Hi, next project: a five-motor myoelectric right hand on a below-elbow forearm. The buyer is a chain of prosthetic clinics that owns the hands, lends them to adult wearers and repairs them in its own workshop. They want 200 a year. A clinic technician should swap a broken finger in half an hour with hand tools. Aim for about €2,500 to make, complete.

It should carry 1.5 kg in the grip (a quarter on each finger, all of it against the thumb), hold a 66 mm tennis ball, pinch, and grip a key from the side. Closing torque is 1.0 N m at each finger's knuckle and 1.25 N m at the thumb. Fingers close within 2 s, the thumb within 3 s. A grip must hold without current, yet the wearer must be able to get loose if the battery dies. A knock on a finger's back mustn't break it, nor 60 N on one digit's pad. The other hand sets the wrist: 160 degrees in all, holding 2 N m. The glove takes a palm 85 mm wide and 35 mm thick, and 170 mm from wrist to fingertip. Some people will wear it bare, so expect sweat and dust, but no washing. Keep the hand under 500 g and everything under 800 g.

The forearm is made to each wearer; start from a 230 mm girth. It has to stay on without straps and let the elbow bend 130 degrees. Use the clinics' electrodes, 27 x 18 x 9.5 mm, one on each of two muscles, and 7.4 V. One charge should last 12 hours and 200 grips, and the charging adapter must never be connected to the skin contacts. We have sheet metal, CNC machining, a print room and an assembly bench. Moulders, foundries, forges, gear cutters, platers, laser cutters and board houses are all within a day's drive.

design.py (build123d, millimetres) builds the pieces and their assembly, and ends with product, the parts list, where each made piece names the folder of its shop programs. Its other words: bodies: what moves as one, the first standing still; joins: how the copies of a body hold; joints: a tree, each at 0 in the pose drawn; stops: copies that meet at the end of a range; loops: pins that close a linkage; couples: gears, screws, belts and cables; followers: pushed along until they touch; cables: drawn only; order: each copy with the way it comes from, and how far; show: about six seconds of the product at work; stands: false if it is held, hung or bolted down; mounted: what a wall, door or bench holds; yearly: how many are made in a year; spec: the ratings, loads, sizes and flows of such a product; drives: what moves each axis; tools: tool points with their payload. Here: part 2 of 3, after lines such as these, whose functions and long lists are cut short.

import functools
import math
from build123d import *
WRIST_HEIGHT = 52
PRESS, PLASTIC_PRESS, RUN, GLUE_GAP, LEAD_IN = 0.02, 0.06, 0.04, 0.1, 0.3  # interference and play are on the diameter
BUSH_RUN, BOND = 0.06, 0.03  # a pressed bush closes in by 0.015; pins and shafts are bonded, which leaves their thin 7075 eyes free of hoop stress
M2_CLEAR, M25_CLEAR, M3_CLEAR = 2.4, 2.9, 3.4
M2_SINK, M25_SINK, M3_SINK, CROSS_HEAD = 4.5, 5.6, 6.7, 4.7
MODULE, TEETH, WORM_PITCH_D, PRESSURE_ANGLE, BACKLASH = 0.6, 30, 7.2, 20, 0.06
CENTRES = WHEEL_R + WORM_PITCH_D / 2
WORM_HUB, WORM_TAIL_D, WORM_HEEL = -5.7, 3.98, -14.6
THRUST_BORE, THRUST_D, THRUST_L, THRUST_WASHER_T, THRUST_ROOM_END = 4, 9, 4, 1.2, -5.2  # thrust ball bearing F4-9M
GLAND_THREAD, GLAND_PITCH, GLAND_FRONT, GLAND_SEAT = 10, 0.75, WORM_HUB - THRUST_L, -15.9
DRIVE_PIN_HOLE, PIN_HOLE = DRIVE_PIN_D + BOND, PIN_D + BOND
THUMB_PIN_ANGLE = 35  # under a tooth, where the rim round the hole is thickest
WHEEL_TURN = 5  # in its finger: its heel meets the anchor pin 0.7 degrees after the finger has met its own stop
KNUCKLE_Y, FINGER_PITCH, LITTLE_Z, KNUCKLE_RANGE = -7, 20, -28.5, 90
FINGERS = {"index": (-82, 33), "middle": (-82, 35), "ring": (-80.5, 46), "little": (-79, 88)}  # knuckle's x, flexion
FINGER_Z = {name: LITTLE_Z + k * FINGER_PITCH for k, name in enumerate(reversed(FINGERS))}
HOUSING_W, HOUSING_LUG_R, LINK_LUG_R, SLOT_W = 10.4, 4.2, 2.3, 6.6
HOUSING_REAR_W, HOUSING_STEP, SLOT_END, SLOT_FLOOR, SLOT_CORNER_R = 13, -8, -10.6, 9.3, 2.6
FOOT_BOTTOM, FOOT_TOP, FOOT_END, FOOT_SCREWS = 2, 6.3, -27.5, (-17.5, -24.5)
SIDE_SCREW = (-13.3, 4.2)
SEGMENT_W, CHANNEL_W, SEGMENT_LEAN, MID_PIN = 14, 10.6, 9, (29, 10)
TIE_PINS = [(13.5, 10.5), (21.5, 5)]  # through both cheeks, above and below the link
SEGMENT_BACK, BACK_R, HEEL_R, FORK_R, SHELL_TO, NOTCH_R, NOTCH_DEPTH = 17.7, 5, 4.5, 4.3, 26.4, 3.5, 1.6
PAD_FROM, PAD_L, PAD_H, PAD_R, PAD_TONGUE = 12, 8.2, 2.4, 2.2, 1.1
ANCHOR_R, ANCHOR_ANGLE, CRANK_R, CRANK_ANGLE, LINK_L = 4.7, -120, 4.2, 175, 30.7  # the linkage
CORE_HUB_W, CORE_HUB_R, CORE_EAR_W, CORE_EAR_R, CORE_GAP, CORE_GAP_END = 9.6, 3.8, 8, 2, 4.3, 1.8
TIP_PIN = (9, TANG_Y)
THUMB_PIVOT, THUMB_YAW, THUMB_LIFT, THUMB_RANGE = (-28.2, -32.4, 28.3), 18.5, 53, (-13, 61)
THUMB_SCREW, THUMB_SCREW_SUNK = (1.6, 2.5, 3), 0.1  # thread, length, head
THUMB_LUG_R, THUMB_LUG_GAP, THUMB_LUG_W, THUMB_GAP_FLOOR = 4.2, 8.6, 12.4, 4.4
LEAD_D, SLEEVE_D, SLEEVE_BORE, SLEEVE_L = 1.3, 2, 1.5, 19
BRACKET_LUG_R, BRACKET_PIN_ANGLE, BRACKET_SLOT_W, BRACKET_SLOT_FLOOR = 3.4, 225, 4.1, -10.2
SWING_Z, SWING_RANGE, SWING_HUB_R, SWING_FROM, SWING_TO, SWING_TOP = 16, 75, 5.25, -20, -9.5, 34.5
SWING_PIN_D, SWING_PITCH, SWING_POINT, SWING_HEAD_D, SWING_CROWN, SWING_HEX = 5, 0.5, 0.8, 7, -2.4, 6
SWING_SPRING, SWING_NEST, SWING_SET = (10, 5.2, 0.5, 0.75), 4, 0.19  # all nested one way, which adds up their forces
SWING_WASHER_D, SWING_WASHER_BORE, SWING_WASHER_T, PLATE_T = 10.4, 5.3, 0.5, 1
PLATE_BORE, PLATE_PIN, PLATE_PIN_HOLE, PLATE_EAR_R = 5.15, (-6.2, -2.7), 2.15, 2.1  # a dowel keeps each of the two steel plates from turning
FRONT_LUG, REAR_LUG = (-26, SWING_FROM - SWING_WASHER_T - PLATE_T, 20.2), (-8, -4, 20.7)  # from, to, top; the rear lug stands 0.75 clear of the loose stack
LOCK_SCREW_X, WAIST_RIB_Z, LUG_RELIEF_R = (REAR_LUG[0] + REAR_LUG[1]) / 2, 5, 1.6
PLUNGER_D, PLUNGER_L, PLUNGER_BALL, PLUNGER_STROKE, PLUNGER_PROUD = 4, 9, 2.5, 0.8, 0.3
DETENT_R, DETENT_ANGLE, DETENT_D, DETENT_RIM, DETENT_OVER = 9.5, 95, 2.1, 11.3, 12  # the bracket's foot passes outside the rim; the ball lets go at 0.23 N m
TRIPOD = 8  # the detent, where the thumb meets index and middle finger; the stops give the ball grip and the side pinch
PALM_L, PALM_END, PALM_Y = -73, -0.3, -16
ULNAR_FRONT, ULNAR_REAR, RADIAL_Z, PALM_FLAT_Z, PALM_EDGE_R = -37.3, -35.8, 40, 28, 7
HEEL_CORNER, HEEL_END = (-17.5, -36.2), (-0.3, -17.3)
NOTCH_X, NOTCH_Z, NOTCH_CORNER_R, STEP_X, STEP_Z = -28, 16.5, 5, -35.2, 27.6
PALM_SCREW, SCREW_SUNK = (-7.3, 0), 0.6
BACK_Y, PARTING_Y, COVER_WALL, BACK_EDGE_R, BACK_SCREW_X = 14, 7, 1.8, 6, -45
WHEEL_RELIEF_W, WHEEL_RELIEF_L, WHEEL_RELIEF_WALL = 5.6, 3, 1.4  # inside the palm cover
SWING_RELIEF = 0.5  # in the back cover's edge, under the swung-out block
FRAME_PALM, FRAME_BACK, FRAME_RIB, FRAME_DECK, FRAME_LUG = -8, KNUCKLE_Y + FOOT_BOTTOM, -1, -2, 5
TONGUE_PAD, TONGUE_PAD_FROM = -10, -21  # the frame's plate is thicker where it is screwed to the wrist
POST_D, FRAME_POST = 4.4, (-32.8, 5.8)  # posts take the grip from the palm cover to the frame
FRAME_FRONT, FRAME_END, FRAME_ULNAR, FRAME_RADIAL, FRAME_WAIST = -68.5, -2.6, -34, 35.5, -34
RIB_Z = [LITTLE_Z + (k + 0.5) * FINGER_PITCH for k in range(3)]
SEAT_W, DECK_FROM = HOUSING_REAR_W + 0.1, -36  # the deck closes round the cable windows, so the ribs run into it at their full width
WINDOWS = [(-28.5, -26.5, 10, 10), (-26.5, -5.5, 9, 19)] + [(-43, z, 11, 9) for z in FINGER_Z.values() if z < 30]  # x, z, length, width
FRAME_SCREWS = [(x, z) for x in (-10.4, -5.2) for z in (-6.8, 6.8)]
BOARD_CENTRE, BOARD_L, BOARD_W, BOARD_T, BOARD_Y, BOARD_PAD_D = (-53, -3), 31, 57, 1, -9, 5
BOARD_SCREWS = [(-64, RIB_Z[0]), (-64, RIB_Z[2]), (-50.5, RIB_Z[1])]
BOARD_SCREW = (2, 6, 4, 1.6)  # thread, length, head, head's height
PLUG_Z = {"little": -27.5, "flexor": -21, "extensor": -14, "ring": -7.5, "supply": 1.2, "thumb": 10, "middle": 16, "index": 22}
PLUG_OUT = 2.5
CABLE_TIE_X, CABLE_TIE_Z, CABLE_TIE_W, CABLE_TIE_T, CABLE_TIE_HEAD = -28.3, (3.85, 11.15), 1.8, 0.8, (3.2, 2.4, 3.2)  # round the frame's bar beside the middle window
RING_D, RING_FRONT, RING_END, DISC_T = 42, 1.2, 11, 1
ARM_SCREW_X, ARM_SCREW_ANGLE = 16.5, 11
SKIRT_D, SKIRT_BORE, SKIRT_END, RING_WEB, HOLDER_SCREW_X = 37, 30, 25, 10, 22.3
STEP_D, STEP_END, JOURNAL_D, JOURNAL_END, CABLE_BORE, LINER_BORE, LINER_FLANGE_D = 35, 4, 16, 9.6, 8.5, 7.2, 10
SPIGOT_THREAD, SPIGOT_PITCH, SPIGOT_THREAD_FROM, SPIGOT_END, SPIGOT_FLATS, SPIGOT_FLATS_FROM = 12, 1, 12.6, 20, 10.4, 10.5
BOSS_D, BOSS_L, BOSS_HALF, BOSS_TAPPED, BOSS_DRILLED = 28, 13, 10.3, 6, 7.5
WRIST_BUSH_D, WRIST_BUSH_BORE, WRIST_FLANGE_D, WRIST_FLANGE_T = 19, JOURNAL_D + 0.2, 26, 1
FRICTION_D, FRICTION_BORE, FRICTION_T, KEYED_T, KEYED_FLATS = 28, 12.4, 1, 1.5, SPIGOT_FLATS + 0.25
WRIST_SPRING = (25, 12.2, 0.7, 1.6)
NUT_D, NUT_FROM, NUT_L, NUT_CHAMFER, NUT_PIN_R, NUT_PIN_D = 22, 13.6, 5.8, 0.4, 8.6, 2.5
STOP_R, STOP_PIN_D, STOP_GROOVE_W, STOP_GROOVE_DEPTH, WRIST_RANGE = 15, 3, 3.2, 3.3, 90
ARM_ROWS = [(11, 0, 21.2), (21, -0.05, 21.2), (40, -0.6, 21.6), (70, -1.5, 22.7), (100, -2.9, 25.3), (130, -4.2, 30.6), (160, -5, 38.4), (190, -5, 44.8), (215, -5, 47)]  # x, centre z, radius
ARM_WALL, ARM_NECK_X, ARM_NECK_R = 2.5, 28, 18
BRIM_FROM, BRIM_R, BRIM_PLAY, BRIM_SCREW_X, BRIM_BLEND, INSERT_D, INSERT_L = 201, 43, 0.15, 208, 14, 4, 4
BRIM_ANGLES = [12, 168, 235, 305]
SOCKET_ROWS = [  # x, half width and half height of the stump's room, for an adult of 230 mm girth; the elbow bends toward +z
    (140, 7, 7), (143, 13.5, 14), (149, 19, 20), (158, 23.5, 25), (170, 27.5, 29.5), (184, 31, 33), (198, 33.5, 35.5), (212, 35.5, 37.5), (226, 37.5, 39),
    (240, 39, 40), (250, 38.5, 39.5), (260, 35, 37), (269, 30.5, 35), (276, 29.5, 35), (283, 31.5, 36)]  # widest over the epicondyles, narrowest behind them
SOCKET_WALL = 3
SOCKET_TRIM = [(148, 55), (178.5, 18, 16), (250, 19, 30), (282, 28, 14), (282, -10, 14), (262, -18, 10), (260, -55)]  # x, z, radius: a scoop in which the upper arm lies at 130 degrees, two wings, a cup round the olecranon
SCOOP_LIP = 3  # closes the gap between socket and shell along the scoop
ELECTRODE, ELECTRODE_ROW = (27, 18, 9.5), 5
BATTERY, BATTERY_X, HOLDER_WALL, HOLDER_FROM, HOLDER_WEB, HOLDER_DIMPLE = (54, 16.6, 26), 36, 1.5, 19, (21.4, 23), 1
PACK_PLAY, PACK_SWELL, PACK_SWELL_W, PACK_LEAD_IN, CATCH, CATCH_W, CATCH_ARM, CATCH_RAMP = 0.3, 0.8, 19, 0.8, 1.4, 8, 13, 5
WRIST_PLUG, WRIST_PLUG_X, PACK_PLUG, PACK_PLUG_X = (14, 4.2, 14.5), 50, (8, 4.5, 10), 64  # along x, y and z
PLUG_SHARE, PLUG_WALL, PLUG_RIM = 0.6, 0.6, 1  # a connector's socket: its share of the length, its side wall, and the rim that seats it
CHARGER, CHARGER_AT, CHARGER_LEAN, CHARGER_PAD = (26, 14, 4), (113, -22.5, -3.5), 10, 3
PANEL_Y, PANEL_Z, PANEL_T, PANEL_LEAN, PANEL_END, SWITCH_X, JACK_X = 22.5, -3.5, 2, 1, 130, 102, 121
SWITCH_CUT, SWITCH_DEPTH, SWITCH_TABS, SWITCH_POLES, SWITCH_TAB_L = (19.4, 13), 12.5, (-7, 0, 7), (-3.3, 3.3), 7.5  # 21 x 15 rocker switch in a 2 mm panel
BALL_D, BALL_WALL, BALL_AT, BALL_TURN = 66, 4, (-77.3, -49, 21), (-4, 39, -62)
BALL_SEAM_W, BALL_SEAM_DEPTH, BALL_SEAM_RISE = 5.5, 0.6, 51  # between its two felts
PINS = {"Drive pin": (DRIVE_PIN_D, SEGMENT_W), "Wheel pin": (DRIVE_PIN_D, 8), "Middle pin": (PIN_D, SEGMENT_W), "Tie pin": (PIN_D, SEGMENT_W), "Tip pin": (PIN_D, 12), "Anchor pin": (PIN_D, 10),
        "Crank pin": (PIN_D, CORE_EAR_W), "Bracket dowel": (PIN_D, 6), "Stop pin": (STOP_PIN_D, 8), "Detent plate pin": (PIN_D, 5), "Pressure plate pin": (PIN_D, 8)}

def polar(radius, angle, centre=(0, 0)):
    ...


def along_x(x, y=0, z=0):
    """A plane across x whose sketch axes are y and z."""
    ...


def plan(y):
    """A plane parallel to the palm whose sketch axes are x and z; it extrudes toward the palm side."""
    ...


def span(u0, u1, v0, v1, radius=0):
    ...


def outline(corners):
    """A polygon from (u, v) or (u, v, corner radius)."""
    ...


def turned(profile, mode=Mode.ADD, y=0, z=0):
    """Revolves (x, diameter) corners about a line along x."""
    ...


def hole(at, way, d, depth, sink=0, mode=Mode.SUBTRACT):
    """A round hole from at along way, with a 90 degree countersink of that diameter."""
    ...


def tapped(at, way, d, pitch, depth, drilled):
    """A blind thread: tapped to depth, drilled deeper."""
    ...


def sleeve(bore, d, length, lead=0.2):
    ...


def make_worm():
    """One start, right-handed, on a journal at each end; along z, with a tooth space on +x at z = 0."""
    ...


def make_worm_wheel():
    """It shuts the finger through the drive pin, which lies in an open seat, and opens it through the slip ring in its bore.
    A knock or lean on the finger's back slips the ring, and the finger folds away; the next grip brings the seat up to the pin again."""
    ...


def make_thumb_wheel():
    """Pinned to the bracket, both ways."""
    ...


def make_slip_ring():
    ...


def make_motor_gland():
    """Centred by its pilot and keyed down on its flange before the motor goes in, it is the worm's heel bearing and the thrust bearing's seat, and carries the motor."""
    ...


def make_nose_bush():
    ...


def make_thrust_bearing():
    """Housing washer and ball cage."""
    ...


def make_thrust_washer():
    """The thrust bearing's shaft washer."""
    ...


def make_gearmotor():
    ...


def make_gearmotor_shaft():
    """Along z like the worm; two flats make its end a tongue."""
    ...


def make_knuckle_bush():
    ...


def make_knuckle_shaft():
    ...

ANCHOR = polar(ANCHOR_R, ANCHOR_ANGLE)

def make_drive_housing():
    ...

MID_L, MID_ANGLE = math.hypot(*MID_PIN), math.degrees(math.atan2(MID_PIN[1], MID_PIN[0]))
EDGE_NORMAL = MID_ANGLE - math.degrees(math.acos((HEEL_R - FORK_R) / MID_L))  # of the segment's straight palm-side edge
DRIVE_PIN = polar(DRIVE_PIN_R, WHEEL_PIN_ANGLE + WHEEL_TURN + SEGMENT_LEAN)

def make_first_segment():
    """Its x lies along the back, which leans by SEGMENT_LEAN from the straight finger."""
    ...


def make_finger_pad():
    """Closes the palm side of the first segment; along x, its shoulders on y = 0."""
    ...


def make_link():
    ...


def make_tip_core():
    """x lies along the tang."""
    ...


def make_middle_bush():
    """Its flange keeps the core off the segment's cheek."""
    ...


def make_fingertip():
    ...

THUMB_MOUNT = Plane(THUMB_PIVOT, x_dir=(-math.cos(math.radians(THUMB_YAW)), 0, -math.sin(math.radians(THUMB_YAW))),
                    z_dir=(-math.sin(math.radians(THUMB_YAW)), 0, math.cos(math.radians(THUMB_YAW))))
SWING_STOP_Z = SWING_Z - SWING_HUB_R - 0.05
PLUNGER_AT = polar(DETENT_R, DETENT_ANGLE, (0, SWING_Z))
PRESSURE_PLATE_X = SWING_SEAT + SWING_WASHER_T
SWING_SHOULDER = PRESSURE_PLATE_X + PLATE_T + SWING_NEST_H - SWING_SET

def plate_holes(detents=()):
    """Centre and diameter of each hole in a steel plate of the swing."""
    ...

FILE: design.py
def swing_plate(detents=()):
    """A disc with an ear for its dowel; with detents, also the sector on which the plunger runs."""
    hub, ear = SWING_WASHER_D / 2, math.degrees(math.atan2(PLATE_PIN[1], PLATE_PIN[0]))
    side = math.degrees(math.acos((hub - PLATE_EAR_R) / math.hypot(*PLATE_PIN)))
    with BuildPart() as plate:
        with BuildSketch():
            Circle(hub)
            add(outline([polar(r, ear + s * side, c) for r, s, c in ((hub, -1, (0, 0)), (PLATE_EAR_R, -1, PLATE_PIN), (PLATE_EAR_R, 1, PLATE_PIN), (hub, 1, (0, 0)))]))
            with Locations(PLATE_PIN):
                Circle(PLATE_EAR_R)
            if detents:
                first, last = DETENT_ANGLE + DETENT_OVER, DETENT_ANGLE - SWING_RANGE - DETENT_OVER
                with BuildSketch():
                    add(outline([(0, 0), polar(2 * DETENT_RIM, first), polar(2 * DETENT_RIM, last)]))
                    Circle(DETENT_RIM, mode=Mode.INTERSECT)
            for at, d in plate_holes(detents):
                with Locations(at):
                    Circle(d / 2, mode=Mode.SUBTRACT)
        extrude(amount=PLATE_T)
    return plate.part


def make_detent_plate():
    return swing_plate([TRIPOD])


def make_pressure_plate():
    """Stands still under the disc springs, so that they rub nothing."""
    return swing_plate()


def swing_pin_profile():
    tip, head = FRONT_LUG[0], SWING_HEAD_D - RUN
    return [(tip, SWING_PIN_D - 2 * SWING_POINT), (tip + SWING_POINT, SWING_PIN_D), (SWING_SHOULDER, SWING_PIN_D), (SWING_SHOULDER, head - 2 * LEAD_IN), (SWING_SHOULDER + LEAD_IN, head), (SWING_CROWN, head)]


def make_swing_pin():
    """Its point threads the loose discs, and its one shank centres them all the way to the head."""
    with BuildPart() as pin:
        turned([(FRONT_LUG[0], 0), *swing_pin_profile(), (SWING_CROWN, 0)])
        with BuildSketch(along_x(SWING_CROWN)):  # a spanner sets the friction from the thumb's notch
            Circle(SWING_HEAD_D)
            RegularPolygon(SWING_HEX / 2, 6, major_radius=False, mode=Mode.SUBTRACT)
        extrude(amount=REAR_LUG[1] - SWING_CROWN, mode=Mode.SUBTRACT)
    return pin.part


def make_swing_washer():
    return sleeve(SWING_WASHER_BORE, SWING_WASHER_D, SWING_WASHER_T, 0)


def disc_spring(d, bore, t, height):
    """At its free height."""
    with BuildPart() as disc:
        turned([(0, d), (t, d), (height, bore), (height - t, bore)])
    return disc.part


def make_plunger_body():
    with BuildPart() as body:
        Cylinder(PLUNGER_D / 2, PLUNGER_L, align=(Align.CENTER, Align.CENTER, Align.MAX))
        chamfer(body.edges().filter_by(GeomType.CIRCLE), 0.25)
        hole((0, 0, 0), (0, 0, -1), PLUNGER_BALL + 0.05, 0.6 * PLUNGER_L)
        with Locations((0, 0, -PLUNGER_L)):
            Box(2 * PLUNGER_D, 0.6, 1.4, mode=Mode.SUBTRACT)
    return body.part


def make_plunger_ball():
    with BuildPart() as ball:
        Sphere(PLUNGER_BALL / 2)
    return ball.part


# ---------------------------------------------------------------- palm

def foot_screws():
    return [(FINGERS[name][0] - x, FINGER_Z[name]) for name in FINGERS for x in FOOT_SCREWS]


def back_screws():
    return [(BACK_SCREW_X, RIB_Z[0]), (BACK_SCREW_X, RIB_Z[2])]


def make_palm_frame():
    (f0, f1, f_top), (r0, r1, r_top), waist = FRONT_LUG, REAR_LUG, SWING_STOP_Z
    edge = outline([(FRAME_FRONT, FRAME_ULNAR, 2), (-21, FRAME_ULNAR, 3), (FRAME_END, -14, 3), (FRAME_END, waist), (r1, waist + 1), (r1, r_top), (r0, r_top), (r0, waist), (f1, waist),
                    (f1, f_top), (f0, f_top), (f0, 11, 2.1), (FRAME_WAIST, 11, 2.1), (FRAME_WAIST, FRAME_RADIAL, 2), (FRAME_FRONT, FRAME_RADIAL, 2)])
    with BuildPart() as frame:
        extrude(plan(FRAME_BACK) * edge, FRAME_BACK - FRAME_PALM)
        with BuildSketch(plan(FRAME_BACK)):  # ribs, between which the housings seat
            for z in RIB_Z:
                add(span(FRAME_FRONT, DECK_FROM, z - (FINGER_PITCH - SEAT_W) / 2, z + (FINGER_PITCH - SEAT_W) / 2))
            add(edge, mode=Mode.INTERSECT)
        extrude(amount=FRAME_BACK - FRAME_RIB)
        with BuildSketch(plan(FRAME_BACK)):  # deck, against which the wrist's boss butts
            add(span(DECK_FROM, -BOSS_L - 0.3, FRAME_ULNAR, waist))
            add(edge, mode=Mode.INTERSECT)
        extrude(amount=FRAME_BACK - FRAME_DECK)
        with BuildSketch(plan(FRAME_BACK)):  # thumb lugs and the rib that stops the swing
            add(span(f0, f1, WAIST_RIB_Z, f_top))
            add(span(f1, -BOSS_L - 0.3, WAIST_RIB_Z, waist))
            add(span(r0, r1, waist, r_top))
        extrude(amount=FRAME_BACK - FRAME_LUG)
        with BuildSketch(plan(FRAME_PALM)):
            add(span(TONGUE_PAD_FROM, FRAME_END, FRAME_ULNAR, waist - 1))
            add(edge, mode=Mode.INTERSECT)
        extrude(amount=FRAME_PALM - TONGUE_PAD)
        hole((f1 + LUG_RELIEF_R, FRAME_LUG, waist), (0, -1, 0), 2 * LUG_RELIEF_R, FRAME_LUG - TONGUE_PAD)  # lets the detent plate lie flat
        with BuildSketch(plan(FRAME_PALM)):  # pads under the board
            with Locations(*BOARD_SCREWS):
                Circle(BOARD_PAD_D / 2)
        extrude(amount=FRAME_PALM - BOARD_Y)
        with BuildSketch(plan(FRAME_LUG)):
            for x, z, length, width in WINDOWS:
                add(span(x - length / 2, x + length / 2, z - width / 2, z + width / 2, 2.5))
        extrude(amount=20, mode=Mode.SUBTRACT)
        for x, z in foot_screws():
            hole((x, FRAME_PALM, z), (0, 1, 0), M25_CLEAR, 3, M25_SINK)
        for x, z in FRAME_SCREWS:
            hole((x, TONGUE_PAD, z), (0, 1, 0), M25_CLEAR, FRAME_BACK - TONGUE_PAD)
        for (x, z), d in [(at, 2) for at in BOARD_SCREWS] + [(at, 2.5) for at in (*back_screws(), PALM_SCREW)]:
            hole((x, TONGUE_PAD, z), (0, 1, 0), d, FRAME_RIB - TONGUE_PAD)
        hole((r1, 0, SWING_Z), (-1, 0, 0), SWING_HEAD_D, r1 - r0)
        hole((f1, 0, SWING_Z), (-1, 0, 0), SWING_PIN_D, f1 - f0)
        hole((LOCK_SCREW_X, FRAME_PALM, SWING_Z), (0, 1, 0), 2, -FRAME_PALM)
        for start, end in ((f0, f1), (r0, r1)):
            hole((start, PLATE_PIN[0], SWING_Z + PLATE_PIN[1]), (1, 0, 0), PIN_HOLE, end - start)
    return frame.part


@functools.cache
def palm_body(wall):
    """The palm's outer shape, or with a wall the room inside it."""
    palm, back, r_palm, r_back = PALM_Y + wall, BACK_Y - wall, PALM_EDGE_R - wall, BACK_EDGE_R - wall
    heel = Vector(HEEL_END[0] - HEEL_CORNER[0], 0, HEEL_END[1] - HEEL_CORNER[1]).normalized()
    with BuildPart(mode=Mode.PRIVATE) as body:
        for x, ulnar in ((PALM_L + wall, ULNAR_FRONT + wall), (PALM_END - wall, ULNAR_REAR + wall)):
            with BuildSketch(along_x(x)):
                add(outline([(palm, ulnar, r_palm), (back, ulnar, r_back), (back, RADIAL_Z - wall, r_back), (-9 + 0.6 * wall, RADIAL_Z - wall, 6 - wall), (palm, PALM_FLAT_Z - 0.3 * wall, 6 - wall)]))
        loft(ruled=True)
        with BuildSketch(Plane((HEEL_CORNER[0], 0, HEEL_CORNER[1]), x_dir=(0, 1, 0), z_dir=heel)):  # the heel, cut off at a slant
            add(outline([(palm - 0.02, wall, r_palm), (back + 0.02, wall, r_back), (back + 0.02, 120), (palm - 0.02, 120)]))
        extrude(amount=100, both=True, mode=Mode.INTERSECT)
        corner = Vector(HEEL_CORNER[0] - 0.42 * wall, 0, HEEL_CORNER[1] + wall - 0.05)
        rim = [corner - Vector(100, 0, 3), corner, corner + heel * 60 + Vector(1, 0, -1)]
        extrude(plan(0) * outline([(rim[0].X, rim[0].Z), (corner.X, corner.Z, 10 - wall), (rim[2].X, rim[2].Z), (rim[2].X, 70), (rim[0].X, 70)]), 30, both=True, mode=Mode.INTERSECT)
        with BuildSketch(plan(0)):  # the thumb's notch
            add(span(NOTCH_X - wall, 30, NOTCH_Z - wall, 70, NOTCH_CORNER_R + wall))
        extrude(amount=30, both=True, mode=Mode.SUBTRACT)
    return body.part


@functools.cache
def cover_shell():
    """Both covers, before they are parted."""
    inner_palm, inner_back = PALM_Y + COVER_WALL, BACK_Y - COVER_WALL
    with BuildPart(mode=Mode.PRIVATE) as shell:
        add(palm_body(0))
        add(palm_body(COVER_WALL), mode=Mode.SUBTRACT)
        with BuildSketch(along_x(PALM_L)):  # ways for the fingers
            for z in FINGER_Z.values():
                add(span(inner_palm + 0.3, inner_back + 0.3, z - HOUSING_REAR_W / 2 - 0.3, z + HOUSING_REAR_W / 2 + 0.3, 5.5))
        extrude(amount=COVER_WALL + 0.01, mode=Mode.SUBTRACT)
        with BuildSketch(along_x(PALM_END)):  # way for the wrist's boss
            add(span(FRAME_BACK - 0.4, inner_back + 0.1, -BOSS_HALF - 0.4, BOSS_HALF + 0.4))
        extrude(amount=-COVER_WALL - 0.01, mode=Mode.SUBTRACT)
        with BuildSketch(Plane.XY.offset(NOTCH_Z - COVER_WALL - 1)):  # way for the thumb's swing
            add(span(FRONT_LUG[0] - 0.8, PALM_END - COVER_WALL - 0.1, inner_palm + 0.1, inner_back - 0.1))
        extrude(amount=8, mode=Mode.SUBTRACT)
    return shell.part


def side_screws():
    """Where each head lies on the cover, and the housing's face under it."""
    little, index = (FINGERS[name][0] - SIDE_SCREW[0] for name in ("little", "index"))
    ulnar = ULNAR_FRONT + (ULNAR_REAR - ULNAR_FRONT) * (little - PALM_L) / (PALM_END - PALM_L)
    y = KNUCKLE_Y + SIDE_SCREW[1]
    return [((little, y, ulnar), FINGER_Z["little"] - HOUSING_REAR_W / 2, 1), ((index, y, RADIAL_Z), FINGER_Z["index"] + HOUSING_REAR_W / 2, -1)]


def make_palm_cover():
    x, z = PALM_SCREW
    with BuildPart() as cover:
        add(cover_shell())
        split(bisect_by=plan(PARTING_Y))
        with BuildSketch(plan(FRAME_BACK)):  # the step that clears the thumb's wheel
            add(span(STEP_X, 0, STEP_Z, 60, 1))
        extrude(amount=20, mode=Mode.SUBTRACT)
        with BuildSketch(along_x(PALM_L)):  # room for the last teeth of the two rearmost wheels, when their fingers are open
            for name in ("ring", "little"):
                add(span(PALM_Y + WHEEL_RELIEF_WALL, KNUCKLE_Y, FINGER_Z[name] - WHEEL_RELIEF_W / 2, FINGER_Z[name] + WHEEL_RELIEF_W / 2, 0.5))
        extrude(amount=WHEEL_RELIEF_L, mode=Mode.SUBTRACT)
        hole((x, PALM_Y + 1, z), (0, 1, 0), 7, TONGUE_PAD - PALM_Y - 1, mode=Mode.ADD)
        for (u, v), foot in ((FRAME_POST, FRAME_PALM), *((at, BOARD_Y - BOARD_T - BOARD_SCREW[3]) for at in BOARD_SCREWS)):  # posts, on the frame and on the board's screws
            hole((u, PALM_Y + 1, v), (0, 1, 0), POST_D, foot - 0.1 - PALM_Y - 1, mode=Mode.ADD)
        hole((x, PALM_Y, z), (0, 1, 0), CROSS_HEAD + 0.4, SCREW_SUNK - 0.2)
        hole((x, PALM_Y + SCREW_SUNK - 0.2, z), (0, 1, 0), M25_CLEAR, 10, CROSS_HEAD + 0.4)
        for at, face, way in side_screws():
            hole((*at[:2], face - way * 0.05), (0, 0, -way), 6, 1, mode=Mode.ADD)
            hole(Vector(at) - Vector(0, 0, way * 0.2), (0, 0, way), M2_CLEAR, 4, M2_SINK + 0.4)
    return cover.part


def make_back_cover():
    with BuildPart() as cover:
        add(cover_shell())
        split(bisect_by=plan(PARTING_Y + 0.1), keep=Keep.BOTTOM)
        with BuildSketch(plan(BACK_Y)):
            add(span(SWING_FROM - 1, SWING_TO + 1, NOTCH_Z - SWING_RELIEF, RADIAL_Z))
        extrude(amount=2 * COVER_WALL, mode=Mode.SUBTRACT)
        for x, z in back_screws():
            hole((x, BACK_Y - 1, z), (0, -1, 0), 6.6, BACK_Y - 1 - FRAME_RIB, mode=Mode.ADD)
        for x, z in (*back_screws(), PALM_SCREW):
            hole((x, BACK_Y, z), (0, -1, 0), M25_CLEAR, 20, CROSS_HEAD + 0.2)
    return cover.part


def board_holes():
    return [(x - BOARD_CENTRE[0], z - BOARD_CENTRE[1]) for x, z in BOARD_SCREWS]


def make_control_board():
    with BuildPart() as board:
        with BuildSketch():
            Rectangle(BOARD_L, BOARD_W)
            with Locations(*board_holes()):
                Circle(1.1, mode=Mode.SUBTRACT)
        extrude(amount=BOARD_T)
    return board.part


def connector(width, depth, height):
    """A side-entry socket with its plug in; the origin lies under its mouth."""
    with BuildPart() as pair:
        Box(depth, width, height, align=(Align.MAX, Align.CENTER, Align.MIN))
        with Locations((0, 0, 0.2)):
            Box(PLUG_OUT, width - 0.6, height - 0.4, align=(Align.MIN, Align.CENTER, Align.MIN))
    return pair.part


def make_cable_tie():
    """Binds the thumb's two leads to the frame, so that a pull on their loop never reaches the plug."""
    (low, high), over = CABLE_TIE_Z, FRAME_PALM - LEAD_D
    bundle = outline([(FRAME_DECK, low), (FRAME_DECK, high), (over, high), (over, high - 2 * LEAD_D), (FRAME_PALM, low)])
    with BuildPart() as tie:
        with BuildSketch(along_x(CABLE_TIE_X)):
            offset(bundle, CABLE_TIE_T)
            add(bundle, mode=Mode.SUBTRACT)
        extrude(amount=CABLE_TIE_W / 2, both=True)
        with Locations((CABLE_TIE_X, FRAME_DECK, (low + high) / 2)):
            Box(*CABLE_TIE_HEAD, align=(Align.CENTER, Align.MIN, Align.CENTER))
    return tie.part


def cross_screw(d, length, head):
    """Countersunk, with a cross recess."""
    with BuildPart() as screw:
        with BuildSketch(Plane.XZ):
            add(outline([(0, 0), (head / 2, 0), (d / 2, (d - head) / 2), (d / 2, -length), (0, -length)]))
        revolve(axis=Axis.Z)
        cross_recess(0, 0.6 * head)
    return screw.part


def make_cross_screw(length):
    """ISO 7046 M2.5."""
    return cross_screw(2.5, length, CROSS_HEAD)


def cross_recess(top, across):
    for plane in (Plane.XZ, Plane.YZ):
        extrude(plane * outline([(-across / 2, top), (across / 2, top), (across / 7, top - across / 2), (-across / 7, top - across / 2)]), across / 10, both=True, mode=Mode.SUBTRACT)


def pan_screw(d, length, head, height):
    with BuildPart() as screw:
        with BuildSketch(Plane.XZ):
            add(outline([(0, height), (head / 2, height, 0.62 * height), (head / 2, 0), (d / 2, 0), (d / 2, -length), (0, -length)]))
        revolve(axis=Axis.Z)
        cross_recess(height, 0.55 * head)
    return screw.part


def socket_screw(d, length, head=0, height=0, sunk=False):
    """A set screw, or with a head a cap or countersunk screw."""
    crown = [(head / 2, 0), (d / 2, (d - head) / 2)] if sunk else [(head / 2, height), (head / 2, 0), (d / 2, 0)] if head else [(d / 2, 0)]
    with BuildPart() as screw:
        with BuildSketch(Plane.XZ):
            add(outline([(0, height), *crown, (d / 2, 0.12 * d - length), (0.38 * d, -length), (0, -length)]))
        revolve(axis=Axis.Z)
        with BuildSketch(Plane.XY.offset(height)):
            RegularPolygon((0.33 if head else 0.23) * d, 6, major_radius=False)
        extrude(amount=-0.45 * d, mode=Mode.SUBTRACT)
    return screw.part


def dowel(d, length):
    with BuildPart() as pin:
        Cylinder(d / 2, length, align=(Align.CENTER, Align.CENTER, Align.MIN))
        chamfer(pin.edges().filter_by(GeomType.CIRCLE), d / 10)
    return pin.part


# ---------------------------------------------------------------- wrist

def spigot_profile():
    return [(SPIGOT_END, SPIGOT_THREAD - 1.4), (SPIGOT_END - 0.7, SPIGOT_THREAD), (JOURNAL_END, SPIGOT_THREAD), (JOURNAL_END, JOURNAL_D - 1), (JOURNAL_END - 0.5, JOURNAL_D),
            (STEP_END, JOURNAL_D), (STEP_END, STEP_D), (DISC_T, STEP_D), (DISC_T, RING_D), (0, RING_D), (0, BOSS_D), (-BOSS_L, BOSS_D)]


def make_wrist_spigot():
    back = BACK_Y - COVER_WALL
    with BuildPart() as spigot:
        turned([(SPIGOT_END, CABLE_BORE), *spigot_profile(), (-BOSS_L, CABLE_BORE)])
        with BuildSketch(along_x(0)):  # the boss is milled square for the frame and the covers
            Circle(BOSS_D)
            add(span(FRAME_BACK, back, -BOSS_HALF, BOSS_HALF), mode=Mode.SUBTRACT)
        extrude(amount=-BOSS_L, mode=Mode.SUBTRACT)
        with BuildSketch(along_x(SPIGOT_END)):  # flats for the keyed washer
            Circle(SPIGOT_THREAD)
            Rectangle(2 * SPIGOT_THREAD, SPIGOT_FLATS, mode=Mode.SUBTRACT)
        extrude(amount=SPIGOT_FLATS_FROM - SPIGOT_END, mode=Mode.SUBTRACT)
        for x, z in FRAME_SCREWS:
            tapped((x, FRAME_BACK, z), (0, 1, 0), 2.5, 0.45, BOSS_TAPPED, BOSS_DRILLED)
        hole((PALM_SCREW[0], back, PALM_SCREW[1]), (0, -1, 0), 2.5, back)
        hole((0, 0, -STOP_R), (1, 0, 0), STOP_PIN_D + BOND, STEP_END)
    return spigot.part


def radial(angle):
    """Outward from the wrist's axis; 0 is the palm side, 90 the thumb side."""
    return Vector(0, *polar(1, 180 - angle))


ARM_ANGLES = [ARM_SCREW_ANGLE + 90 * k for k in range(4)]
HOLDER_ANGLES = [ARM_SCREW_ANGLE + 45, ARM_SCREW_ANGLE + 225]
RECESS_D, RECESS_END = STEP_D + 0.4, STEP_END + WRIST_FLANGE_T
STOP_ARC = WRIST_RANGE - math.degrees((STOP_GROOVE_W - STOP_PIN_D - RUN) / 2 / STOP_R)


def make_wrist_ring():
    with BuildPart() as ring:
        turned([(RING_FRONT, RECESS_D), (RING_FRONT, RING_D - 0.6), (RING_FRONT + 0.3, RING_D), (RING_END, RING_D), (RING_END, SKIRT_D), (SKIRT_END - 0.5, SKIRT_D), (SKIRT_END, SKIRT_D - 1),
                (SKIRT_END, SKIRT_BORE), (RING_WEB, SKIRT_BORE), (RING_WEB, WRIST_BUSH_D), (RECESS_END + LEAD_IN, WRIST_BUSH_D), (RECESS_END, WRIST_BUSH_D + 2 * LEAD_IN), (RECESS_END, RECESS_D)])
        with BuildSketch(along_x(RECESS_END)):  # the stop pin's groove
            SlotArc(Edge.make_three_point_arc(*(polar(STOP_R, -90 + s * STOP_ARC) for s in (-1, 0, 1))), STOP_GROOVE_W)
        extrude(amount=STOP_GROOVE_DEPTH, mode=Mode.SUBTRACT)
        for x, angles in ((ARM_SCREW_X, ARM_ANGLES), (HOLDER_SCREW_X, HOLDER_ANGLES)):
            for angle in angles:
                hole(Vector(x, 0, 0) + radial(angle) * 10, radial(angle), 3, 10)
    return ring.part


def wrist_bush_profile():
    d = WRIST_BUSH_D + PLASTIC_PRESS
    return [(JOURNAL_END, d - 0.8), (JOURNAL_END - 0.4, d), (RECESS_END, d), (RECESS_END, WRIST_FLANGE_D), (STEP_END, WRIST_FLANGE_D)]


def make_wrist_bush():
    with BuildPart() as bush:
        turned([(JOURNAL_END - LEAD_IN, WRIST_BUSH_BORE), (JOURNAL_END, WRIST_BUSH_BORE + 2 * LEAD_IN), *wrist_bush_profile(), (STEP_END, WRIST_BUSH_BORE)])
    return bush.part


def liner_profile():
    d = CABLE_BORE + PLASTIC_PRESS
    return [(-BOSS_L, d - 0.5), (-BOSS_L + 0.5, d), (SPIGOT_END, d), (SPIGOT_END, LINER_FLANGE_D), (SPIGOT_END + 1, LINER_FLANGE_D)]


def make_cable_liner():
    """Keeps the twisting cables off the spigot's edges."""
    with BuildPart() as liner:
        turned([(-BOSS_L, LINER_BORE), *liner_profile(), (SPIGOT_END + 1, LINER_BORE)])
    return liner.part


def make_friction_washer():
    return sleeve(FRICTION_BORE, FRICTION_D, FRICTION_T, 0)


def make_keyed_washer():
    """Turns with the spigot, so that neither spring nor nut is rubbed."""
    with BuildPart() as washer:
        Cylinder(FRICTION_D / 2, KEYED_T, align=(Align.CENTER, Align.CENTER, Align.MIN))
        with BuildSketch():
            Circle(FRICTION_BORE / 2)
            Rectangle(FRICTION_D, KEYED_FLATS, mode=Mode.INTERSECT)
        extrude(amount=KEYED_T, mode=Mode.SUBTRACT)
    return washer.part


def make_wrist_nut():
    """Along z; the locking screw lies on +x."""
    with BuildPart() as nut:
        add(sleeve(SPIGOT_THREAD, NUT_D, NUT_L, NUT_CHAMFER))
        hole((0, 0, ARM_SCREW_X - NUT_FROM), (1, 0, 0), 3, NUT_D)
        for s in (-1, 1):  # for a pin spanner
            hole((0, s * NUT_PIN_R, 0), (0, 0, 1), NUT_PIN_D, NUT_L)
    return nut.part


# ---------------------------------------------------------------- forearm

ELBOW_X, ELBOW_Z, ELBOW_R = ARM_ROWS[-1]

ARM_SEAT_R, BRIM_SEAT_R, BRIM_SINK = ARM_ROWS[0][2] + 0.03, 46.2, 8.1
PANEL = Plane((SWITCH_X, PANEL_Y, PANEL_Z), x_dir=(*polar(1, PANEL_LEAN), 0), z_dir=(*polar(1, PANEL_LEAN + 90), 0))
CHARGER_SEAT = Plane(CHARGER_AT, x_dir=(*polar(1, -CHARGER_LEAN), 0), z_dir=(*polar(1, 90 - CHARGER_LEAN), 0))


def arm_loft(rows, ruled=False):
    with BuildPart(mode=Mode.PRIVATE) as body:
        for x, z, radius in rows:
            with BuildSketch(Plane((x, 0, z), x_dir=(0, 0, -1), z_dir=(1, 0, 0))):
                Circle(radius)
        loft(ruled=ruled)
    return body.part


def panel_facet(wall):
    """What lies outside the flat that carries switch and charging socket."""
    end = PANEL_END - SWITCH_X + 0.4 * wall
    with BuildPart(mode=Mode.PRIVATE) as facet:
        with BuildSketch(Plane(PANEL.origin, x_dir=PANEL.x_dir)):
            add(outline([(-SWITCH_X / 2, -wall), (end, -wall, 8 + wall), (end + 30, 30 - wall), (-SWITCH_X / 2, 30)]))
        extrude(amount=ELBOW_R, both=True)
    return facet.part


def panel_holes():
    with BuildPart(mode=Mode.PRIVATE) as holes:
        with BuildSketch(PANEL):
            Rectangle(*SWITCH_CUT)
            with Locations((JACK_X - SWITCH_X, 0)):
                Circle(4.15)
        extrude(amount=-PANEL_T)
    return holes.part


def arm_room_rows(play=0):
    """The shell's long room, which ends in the seat for the socket's brim."""
    brim = BRIM_R + BRIM_PLAY
    return [(x, z, r - play) for x, z, r in ((ARM_NECK_X, 0, ARM_NECK_R), *((x, z, r - ARM_WALL) for x, z, r in ARM_ROWS[3:-1]), (BRIM_FROM, ELBOW_Z, brim), (ELBOW_X + 1, ELBOW_Z, brim))]


def arm_rooms():
    """The seat on the wrist's skirt, and the long room."""
    seat = SKIRT_D + 0.3
    with BuildPart(mode=Mode.PRIVATE) as wrist_end:
        turned([(RING_END, 0), (RING_END, seat + 1), (RING_END + 0.5, seat), (SKIRT_END, seat), (ARM_NECK_X, 2 * ARM_NECK_R), (ARM_NECK_X, 0)])
    with BuildPart(mode=Mode.PRIVATE) as elbow_end:
        add(arm_loft(arm_room_rows(), True))
        add(panel_facet(PANEL_T), mode=Mode.SUBTRACT)
    return wrist_end.part, elbow_end.part


def trim_line(inset=0):
    """What is cut away at the elbow, seen from the side; about the socket's axis."""
    (start, top), (_, bottom) = SOCKET_TRIM[0], SOCKET_TRIM[-1]
    return plan(0) * Pos(-inset, -inset) * outline([*SOCKET_TRIM, (2 * start, bottom), (2 * start, top)])


def arm_holes():
    """Mouth, direction and countersink of each screw hole."""
    return [(Vector(x, 0, z) + radial(a) * r, -radial(a), sink) for x, z, r, angles, sink in (
        (ARM_SCREW_X, 0, ARM_SEAT_R + 0.1, ARM_ANGLES, 0), (BRIM_SCREW_X, ELBOW_Z, BRIM_SEAT_R + (BRIM_SINK - M3_SINK) / 2, BRIM_ANGLES, BRIM_SINK)) for a in angles]


def make_forearm_shell():
    with BuildPart() as shell:
        add(arm_loft(ARM_ROWS))
        add([panel_facet(0), *arm_rooms(), panel_holes()], mode=Mode.SUBTRACT)
        extrude(Pos(0, 0, ELBOW_Z) * trim_line(), 2 * ELBOW_R, both=True, mode=Mode.SUBTRACT)
        extrude(CHARGER_SEAT * span(-CHARGER[0] / 2, CHARGER[0] / 2, -CHARGER[1] / 2, CHARGER[1] / 2), -CHARGER_PAD)
        for at, way, sink in arm_holes():
            hole(at, way, M3_CLEAR, 5, sink)
    return shell.part


def electrode_plane(side):
    """On the socket's inner wall, z pointing outward; about the socket's own axis."""
    (x0, r0, _), (x, r, _), (x1, r1, _) = SOCKET_ROWS[ELECTRODE_ROW - 1:ELECTRODE_ROW + 2]
    slope = Vector(x1 - x0, side * (r1 - r0), 0).normalized()
    return Plane((x, side * (r - 1.8), 0), x_dir=slope, z_dir=(-abs(slope.Y), side * slope.X, 0))


def socket_loft(wall):
    """The stump's room, or with a wall the socket's outside, which reaches further round the stump's end."""
    with BuildPart(mode=Mode.PRIVATE) as body:
        for k, (x, half_width, half_height) in enumerate(SOCKET_ROWS):
            with BuildSketch(along_x(x - wall * max(1 - k / 4, 0))):
                Ellipse(half_width + wall, half_height + wall)
        loft()
    return body.part


def make_inner_socket():
    """Supracondylar: its wings spring over the elbow's epicondyles and hang the arm behind them, and keep it from turning."""
    length, width, height = ELECTRODE
    lip = ELBOW_X + 0.1
    with BuildPart() as scoop:
        add(Pos(0, 0, -ELBOW_Z) * arm_loft([*arm_room_rows(BRIM_PLAY)[-5:-1], (BRIM_FROM + 3, ELBOW_Z, BRIM_R - 1)], True))
        extrude(trim_line(SCOOP_LIP), 2 * ELBOW_R, both=True, mode=Mode.INTERSECT)
    with BuildPart() as socket:
        add(socket_loft(SOCKET_WALL))
        add(scoop.part)
        revolve(outline([(BRIM_FROM + 1, 0), (BRIM_FROM + 1, BRIM_R - 1), (BRIM_FROM + 2, BRIM_R), (lip, BRIM_R), (lip, ELBOW_R), (lip + 2, ELBOW_R, 3), (lip + BRIM_BLEND, ELBOW_R - 8), (lip + BRIM_BLEND, 0)]), Axis.X)
        for side in (-1, 1):
            extrude(electrode_plane(side).offset(1.5) * span(-length / 2 - 2.5, length / 2 + 2.5, -width / 2 - 2.5, width / 2 + 2.5, 4), 4)
        add(socket_loft(0), mode=Mode.SUBTRACT)
        extrude(trim_line(), 2 * ELBOW_R, both=True, mode=Mode.SUBTRACT)
        for side in (-1, 1):
            extrude(electrode_plane(side).offset(-5) * span(-length / 2 - 0.2, length / 2 + 0.2, -width / 2 - 0.2, width / 2 + 0.2, 2.2), 14, mode=Mode.SUBTRACT)
        for angle in BRIM_ANGLES:
            hole(Vector(BRIM_SCREW_X, 0, 0) + radial(angle) * (BRIM_R + 1), -radial(angle), INSERT_D, INSERT_L + 2)
    return socket.part


def make_brim_insert():
    with BuildPart() as insert:
        Cylinder(INSERT_D / 2, INSERT_L, align=(Align.CENTER, Align.CENTER, Align.MAX))
        Hole(1.5)
    return insert.part


def make_electrode():
    length, width, height = ELECTRODE
    with BuildPart() as electrode:
        extrude(span(-length / 2, length / 2, -width / 2, width / 2, 2), height - 1.5)
        extrude(Plane.XY.offset(5.55) * span(-length / 2 - 1.5, length / 2 + 1.5, -width / 2 + 3, width / 2 - 3, 1), 1.5)  # ears
        with BuildSketch():  # three skin contacts
            with GridLocations(8.5, 0, 3, 1):
                RectangleRounded(5, 12, 1.5)
        extrude(amount=-0.5)
    return electrode.part


def make_battery():
    length, thick, width = BATTERY
    with BuildPart() as battery:
        extrude(along_x(0) * span(-thick / 2, thick / 2, -width / 2, width / 2, 1), length)
    return battery.part


HOLDER_FLAT = BATTERY[1] / 2 + PACK_PLAY + PACK_SWELL + HOLDER_WALL
WRIST_PLUG_Y, PACK_PLUG_Y = HOLDER_FLAT + WRIST_PLUG[1] / 2, -HOLDER_FLAT - PACK_PLUG[1] / 2


def make_battery_holder():
    """Plugs into the ring's skirt, where its web keeps the cable liner in; the pack slides in from the elbow end, guided by its edges, behind a sprung catch."""
    length, thick, width = BATTERY
    y, z, w, end = thick / 2 + PACK_PLAY, width / 2 + PACK_PLAY, HOLDER_WALL, BATTERY_X + length + PACK_PLAY
    plug, bore = SKIRT_BORE - 0.3, SKIRT_BORE - 5
    with BuildPart() as holder:
        turned([(HOLDER_FROM, plug), (SKIRT_END, plug), (SKIRT_END, 35), (BATTERY_X, 35), (BATTERY_X, 31), (SKIRT_END + 2, 31), (SKIRT_END + 2, bore), (HOLDER_WEB[1], bore),
                (HOLDER_WEB[1], CABLE_BORE), (HOLDER_WEB[0], CABLE_BORE), (HOLDER_WEB[0], bore), (HOLDER_FROM, bore)])
        for angle in HOLDER_ANGLES:  # dimples for the set screws
            hole(Vector(HOLDER_SCREW_X, 0, 0) + radial(angle) * plug / 2, -radial(angle), M3_CLEAR, HOLDER_DIMPLE)
        with BuildSketch(along_x(BATTERY_X - 2)):
            add(span(-HOLDER_FLAT, HOLDER_FLAT, -z - w, z + w, 3))
        extrude(amount=end - BATTERY_X + 2)
        with BuildSketch(along_x(BATTERY_X)):
            add(span(-y, y, -z, z, 1))
            Rectangle(2 * (y + PACK_SWELL), PACK_SWELL_W)  # the cells' faces swell with age
        extrude(amount=length + 1, mode=Mode.SUBTRACT)
        loft([(along_x(end - PACK_LEAD_IN + k) * span(-y - k, y + k, -z - k, z + k, 1 + k)).face() for k in (0, PACK_LEAD_IN)], ruled=True, mode=Mode.SUBTRACT)
        extrude(along_x(BATTERY_X - 2) * span(-y + 2, y - 2, -z + 4, z - 4, 3), 2, mode=Mode.SUBTRACT)
        with BuildSketch(plan(-y)):  # two slits free the catch
            for s in (-1, 1):
                add(span(end - CATCH_ARM, end + 1, s * CATCH_W / 2, s * (CATCH_W / 2 + 1)))
        extrude(amount=HOLDER_FLAT, mode=Mode.SUBTRACT)
        extrude(outline([(end - 1, -HOLDER_FLAT), (end + CATCH_RAMP, -HOLDER_FLAT), (end + CATCH_RAMP, 0.8 - HOLDER_FLAT), (end + 0.5, CATCH - y), (end, CATCH - y), (end, w - HOLDER_FLAT), (end - 1, w - HOLDER_FLAT)]),
                CATCH_W / 2, both=True)
        with BuildSketch(plan(-HOLDER_FLAT)):  # a rim seats the pack connector's socket, and lets its plug out
            half = PACK_PLUG[2] / 2 + PACK_PLAY
            seat = span(PACK_PLUG_X - PACK_PLAY, PACK_PLUG_X + PLUG_SHARE * PACK_PLUG[0] + PACK_PLAY, -half, half)
            offset(seat, PLUG_RIM)
            add([seat, span(PACK_PLUG_X, PACK_PLUG_X + PACK_PLUG[0], PLUG_WALL - half, half - PLUG_WALL)], mode=Mode.SUBTRACT)
        extrude(amount=PLUG_RIM)
    return holder.part


def line_connector(length, height, width):
    """A socket with its plug in, along x from the socket's back."""
    with BuildPart() as pair:
        Box(PLUG_SHARE * length, height, width, align=(Align.MIN, Align.CENTER, Align.CENTER))
        Box(length, height - 0.8, width - 2 * PLUG_WALL, align=(Align.MIN, Align.CENTER, Align.CENTER))
    return pair.part


def make_charger():
    length, width, height = CHARGER
    with BuildPart() as charger:
        Box(length, width, 1.2, align=(Align.CENTER, Align.CENTER, Align.MIN))
        Box(length - 6, width - 2, height, align=(Align.CENTER, Align.CENTER, Align.MIN))
    return charger.part


def make_main_switch():
    with BuildPart() as switch:
        Box(21, 15, 2, align=(Align.CENTER, Align.CENTER, Align.MIN))
        Box(19, 12.7, SWITCH_DEPTH, align=(Align.CENTER, Align.CENTER, Align.MAX))
        extrude(Plane.XZ * outline([(-8, 2), (8, 2), (8, 5), (0, 3.2), (-8, 3)]), 5, both=True)
        for s in (-1, 1):
            extrude(Plane.XZ * outline([(s * 9.5, -PANEL_T - 0.05), (s * 10.1, -PANEL_T - 0.05), (s * 9.5, -7)]), 2.5, both=True)  # barbs
        with Locations(*((x, y, -SWITCH_DEPTH) for x in SWITCH_TABS for y in SWITCH_POLES)):
            Box(0.8, 3.7, SWITCH_TAB_L, align=(Align.CENTER, Align.CENTER, Align.MAX))
    return switch.part


def make_charging_socket():
    with BuildPart() as jack:
        for z, d, length in ((2, 10, 2), (0, 8, 8), (-8, 6.5, 5)):
            hole((0, 0, z), (0, 0, -1), d, length, mode=Mode.ADD)
        hole((0, 0, 2), (0, 0, -1), 5.6, 9)
        hole((0, 0, 0), (0, 0, -1), 2, 7, mode=Mode.ADD)
    return jack.part


def make_socket_nut():
    with BuildPart() as nut:
        with BuildSketch():
            RegularPolygon(6.5, 6, major_radius=False)
            Circle(4, mode=Mode.SUBTRACT)
        extrude(amount=4)
    return nut.part


def make_tennis_ball():
    """The seam is four like arcs, which rise and fall in turn."""
    r = BALL_D / 2
    start, (across, up) = Vector(*polar(r, 45), 0), polar(r, BALL_SEAM_RISE)
    arc = Edge.make_three_point_arc(start, (across, 0, up), (*polar(r, -45), 0))
    with BuildPart() as seam:
        with BuildSketch(Plane(start, x_dir=start, z_dir=arc % 0)):
            add(span(-BALL_SEAM_DEPTH, 1, -BALL_SEAM_W / 2, BALL_SEAM_W / 2))
        sweep(path=arc)
    with BuildPart() as ball:
        Sphere(r)
        add([Rot(0, 0, 90 * k) * Rot(180 * k, 0, 0) * seam.part for k in range(4)], mode=Mode.SUBTRACT)
        Sphere(r - BALL_WALL, mode=Mode.SUBTRACT)
    return ball.part


# ---------------------------------------------------------------- pose

HAND = Pos(0, 0, WRIST_HEIGHT)
ON_X = Plane((0, 0, 0), x_dir=(0, 1, 0), z_dir=(1, 0, 0)).location  # turns a piece's z onto x


def facing(at, way):
    return Plane(at, z_dir=way).location


def linkage(flexion):
    """The middle joint's place, and the directions of link and end segment, in the knuckle's frame."""
    mid = polar(MID_L, MID_ANGLE - SEGMENT_LEAN - flexion)
    dx, dy = mid[0] - ANCHOR[0], mid[1] - ANCHOR[1]
    reach = math.hypot(dx, dy)
    link = math.degrees(math.atan2(dy, dx) + math.acos((LINK_L ** 2 + reach ** 2 - CRANK_R ** 2) / (2 * LINK_L * reach)))
    eye = polar(LINK_L, link, ANCHOR)
    return mid, link, math.degrees(math.atan2(eye[1] - mid[1], eye[0] - mid[0])) - CRANK_ANGLE


class Finger:
    """The places of one finger's links."""

    def __init__(self, name):
        x, self.flexion = FINGERS[name]
        mid, link, tip = linkage(self.flexion)
        self.name = name
        self.base = HAND * Pos(x, KNUCKLE_Y, FINGER_Z[name]) * Rot(0, 180, 0)
        self.wheel = self.base * Rot(0, 0, WHEEL_TURN - self.flexion)
        self.segment = self.base * Rot(0, 0, -SEGMENT_LEAN - self.flexion)
        self.link = self.base * Pos(*ANCHOR) * Rot(0, 0, link)
        self.tip = self.base * Pos(*mid) * Rot(0, 0, tip)
        self.drive = self.base * Pos(0, CENTRES, 0)


def worm_place(drive, wheel):
    """The worm, turned so that its tooth space lies on a tooth of the wheel."""
    tooth = ((drive.inverse() * wheel * Pos(1, 0, 0)).position - (drive.inverse() * wheel).position).normalized()
    turn = TEETH * (90 - math.degrees(math.atan2(tooth.Y, tooth.X)))
    return drive * ON_X * Rot(0, 0, 180 - turn)


fingers = [Finger(name) for name in FINGERS]
MOUNT = HAND * THUMB_MOUNT.location
THUMB = MOUNT * Rot(0, 0, THUMB_LIFT)
THUMB_AXIS = THUMB * Pos(0, CENTRES, 0)
THUMB_WHEEL = MOUNT * Rot(0, 0, BRACKET_PIN_ANGLE + THUMB_PIN_ANGLE) * Rot(180, 0, 0)
drives = [f.drive for f in fingers] + [THUMB_AXIS * Rot(0, 180, 0)]
wheels = [f.wheel for f in fingers] + [THUMB_WHEEL]
worms = [worm_place(drive, wheel) for drive, wheel in zip(drives, wheels)]
BOARD = HAND * Plane((BOARD_CENTRE[0], BOARD_Y, BOARD_CENTRE[1]), x_dir=(1, 0, 0), z_dir=(0, -1, 0)).location
SOCKET = HAND * Pos(0, 0, ELBOW_Z)
NUT = HAND * Plane((NUT_FROM, 0, 0), x_dir=radial(ARM_SCREW_ANGLE), z_dir=(1, 0, 0)).location
PANEL_FACE = HAND * PANEL.location
PLUNGER_FACE, BALL_OUT = HAND * facing((SWING_FROM - PLUNGER_PROUD, *PLUNGER_AT), (-1, 0, 0)), SWING_WASHER_T - PLUNGER_PROUD
SWING_STACK = HAND * Pos(PRESSURE_PLATE_X + PLATE_T, 0, SWING_Z)  # where the nest's outer edge lies on the pressure plate
DIGITS = [*FINGERS, "thumb"]


def plug_place(name):
    return BOARD * Pos(BOARD_L / 2, PLUG_Z[name] - BOARD_CENTRE[1], BOARD_T)


if __name__ == "__main__":
    housing, segment, pad, link, core, fingertip = make_drive_housing(), make_first_segment(), make_finger_pad(), make_link(), make_tip_core(), make_fingertip()
    worm, wheel, gland, nose_bush, washer = make_worm(), make_worm_wheel(), make_motor_gland(), make_nose_bush(), make_thrust_washer()
    motor, motor_shaft, bush, middle_bush, shaft = make_gearmotor(), make_gearmotor_shaft(), make_knuckle_bush(), make_middle_bush(), make_knuckle_shaft()
    drive_pin, wheel_pin, middle_pin, tie_pin, tip_pin, anchor_pin, crank_pin, bracket_dowel, stop_pin, detent_pin, pressure_pin = (dowel(*size) for size in PINS.values())
    slip_ring, bearing, swing_washer, thumb_screw = make_slip_ring(), make_thrust_bearing(), make_swing_washer(), cross_screw(*THUMB_SCREW)
    set_screw, holder_screw = socket_screw(2, 3), socket_screw(3, 4)
    foot_screw, frame_screw, side_screw = socket_screw(2.5, 6, M25_SINK, sunk=True), socket_screw(2.5, 10, 4.5, 2.5), socket_screw(2, 6, M2_SINK, sunk=True)
    board_screw, arm_screw, insert = pan_screw(*BOARD_SCREW), pan_screw(3, 6, 5.6, 2.4), make_brim_insert()
    back_screw, brim_screw, swing_spring, electrode = make_cross_screw(20), socket_screw(3, 6, M3_SINK, sunk=True), disc_spring(*SWING_SPRING), make_electrode()
    motor_plug, electrode_plug, lead_sleeve = connector(4, 4.3, 2.9), connector(5, 4.3, 2.9), sleeve(SLEEVE_BORE, SLEEVE_D, SLEEVE_L, 0)
    assembly = Compound(children=[
        HAND * make_forearm_shell(),  # Forearm shell-1
        SOCKET * make_inner_socket(),  # Inner socket-1
        *[SOCKET * electrode_plane(side).location * electrode for side in (-1, 1)],  # Electrode
        *[SOCKET * facing(Vector(BRIM_SCREW_X, 0, 0) + radial(a) * BRIM_SEAT_R, radial(a)) * brim_screw for a in BRIM_ANGLES],  # Brim screw
        *[SOCKET * facing(Vector(BRIM_SCREW_X, 0, 0) + radial(a) * (BRIM_R - 0.1), radial(a)) * insert for a in BRIM_ANGLES],  # Brim insert
        PANEL_FACE * make_main_switch(),  # Main switch-1
        PANEL_FACE * Pos(JACK_X - SWITCH_X, 0, 0) * make_charging_socket(),  # Charging socket-1
        PANEL_FACE * Pos(JACK_X - SWITCH_X, 0, -PANEL_T - 4) * make_socket_nut(),  # Socket nut-1
        HAND * make_battery_holder(),  # Battery holder-1
        HAND * Pos(BATTERY_X, 0, 0) * make_battery(),  # Battery-1
        HAND * Pos(PACK_PLUG_X, PACK_PLUG_Y, 0) * line_connector(*PACK_PLUG),  # Pack connector-1
        HAND * Pos(WRIST_PLUG_X, WRIST_PLUG_Y, 0) * line_connector(*WRIST_PLUG),  # Wrist connector-1
        HAND * CHARGER_SEAT.location * make_charger(),  # Charger-1
        *[HAND * facing(Vector(HOLDER_SCREW_X, 0, 0) + radial(a) * (SKIRT_BORE / 2 + 3.85 - HOLDER_DIMPLE), radial(a)) * holder_screw for a in HOLDER_ANGLES],  # Holder screw
        *[HAND * facing(Vector(ARM_SCREW_X, 0, 0) + radial(a) * ARM_SEAT_R, radial(a)) * arm_screw for a in ARM_ANGLES],  # Forearm screw
        HAND * make_wrist_ring(),  # Wrist ring-1
        HAND * make_wrist_bush(),  # Wrist bush-1
        HAND * Pos(RING_WEB, 0, 0) * ON_X * make_friction_washer(),  # Friction washer-1
        HAND * Pos(RING_WEB + FRICTION_T, 0, 0) * ON_X * make_keyed_washer(),  # Keyed washer-1
        HAND * Pos(RING_WEB + FRICTION_T + KEYED_T, 0, 0) * disc_spring(*WRIST_SPRING),  # Wrist spring-1
        NUT * make_wrist_nut(),  # Wrist nut-1
        NUT * facing((NUT_D / 2, 0, ARM_SCREW_X - NUT_FROM), (1, 0, 0)) * socket_screw(3, 5),  # Nut screw-1
        HAND * make_wrist_spigot(),  # Wrist spigot-1
        HAND * make_cable_liner(),  # Cable liner-1
        HAND * Pos(0, 0, -STOP_R) * ON_X * stop_pin,  # Stop pin-1
        HAND * make_palm_frame(),  # Palm frame-1
        *[HAND * facing((x, TONGUE_PAD, z), (0, -1, 0)) * frame_screw for x, z in FRAME_SCREWS],  # Frame screw
        HAND * make_palm_cover(),  # Palm cover-1
        HAND * make_back_cover(),  # Back cover-1
        HAND * facing((PALM_SCREW[0], PALM_Y + SCREW_SUNK, PALM_SCREW[1]), (0, -1, 0)) * make_cross_screw(10),  # Palm screw-1
        *[HAND * facing(at, (0, 0, -way)) * side_screw for at, _, way in side_screws()],  # Side screw
        *[HAND * facing((x, BACK_Y - 0.1, z), (0, 1, 0)) * back_screw for x, z in back_screws()],  # Back screw
        HAND * facing((PALM_SCREW[0], BACK_Y - 0.1, PALM_SCREW[1]), (0, 1, 0)) * make_cross_screw(6),  # Cuff screw-1
        BOARD * make_control_board(),  # Control board-1
        *[BOARD * Pos(x, y, BOARD_T) * board_screw for x, y in board_holes()],  # Board screw
        *[plug_place(name) * motor_plug for name in DIGITS],  # Motor connector
        *[plug_place(name) * electrode_plug for name in ("flexor", "extensor")],  # Electrode connector
        plug_place("supply") * connector(7.2, 4.7, 1.6),  # Supply connector-1
        HAND * make_cable_tie(),  # Cable tie-1
        *[f.base * housing for f in fingers],  # Drive housing
        *[HAND * facing((x, FRAME_PALM, z), (0, -1, 0)) * foot_screw for x, z in foot_screws()],  # Foot screw
        *[place * motor for place in drives[:-1]],  # Gearmotor
        drives[-1] * make_gearmotor(),  # Thumb gearmotor-1
        *[place * motor_shaft for place in worms[:-1]],  # Gearmotor shaft
        worms[-1] * make_gearmotor_shaft(),  # Thumb gearmotor shaft-1
        *[place * gland for place in drives],  # Motor gland
        *[place * Pos(GLAND_FRONT, 0, 0) * ON_X * bearing for place in drives],  # Thrust bearing
        *[place * Pos(0, 0, WORM_HUB - THRUST_WASHER_T) * washer for place in worms],  # Thrust washer
        *[place * nose_bush for place in drives],  # Nose bush
        *[place * worm for place in worms],  # Worm
        *[f.wheel * wheel for f in fingers],  # Worm wheel
        *[f.wheel * slip_ring for f in fingers],  # Slip ring
        THUMB_WHEEL * make_thumb_wheel(),  # Thumb wheel-1
        *[f.base * Pos(0, 0, z) * bush for f in fingers for z in (-HOUSING_W / 2, SLOT_W / 2)],  # Knuckle bush
        *[THUMB * Pos(0, 0, z) * bush for z in (-THUMB_LUG_W / 2, THUMB_LUG_GAP / 2)],  # Knuckle bush
        *[f.segment * segment for f in fingers],  # First segment
        *[f.segment * Rot(0, 0, EDGE_NORMAL + 90) * Pos(PAD_FROM, -HEEL_R, 0) * pad for f in fingers],  # Finger pad
        *[f.base * Pos(0, 0, -SEGMENT_W / 2) * shaft for f in fingers],  # Knuckle shaft
        *[f.segment * Pos(*DRIVE_PIN, -SEGMENT_W / 2) * drive_pin for f in fingers],  # Drive pin
        *[f.segment * Pos(*at, -SEGMENT_W / 2) * tie_pin for f in fingers for at in TIE_PINS],  # Tie pin
        *[f.link * link for f in fingers],  # Link
        *[f.base * Pos(*ANCHOR, -5) * anchor_pin for f in fingers],  # Anchor pin
        *[f.tip * core for f in fingers],  # Tip core
        *[f.tip * fingertip for f in fingers],  # Fingertip
        *[f.tip * Pos(*TIP_PIN, -PINS["Tip pin"][1] / 2) * tip_pin for f in fingers],  # Tip pin
        *[f.tip * Pos(0, 0, s * CORE_HUB_W / 2) * Rot(0, s * 90, 0) * middle_bush for f in fingers for s in (-1, 1)],  # Middle bush
        *[f.tip * Pos(0, 0, -SEGMENT_W / 2) * middle_pin for f in fingers],  # Middle pin
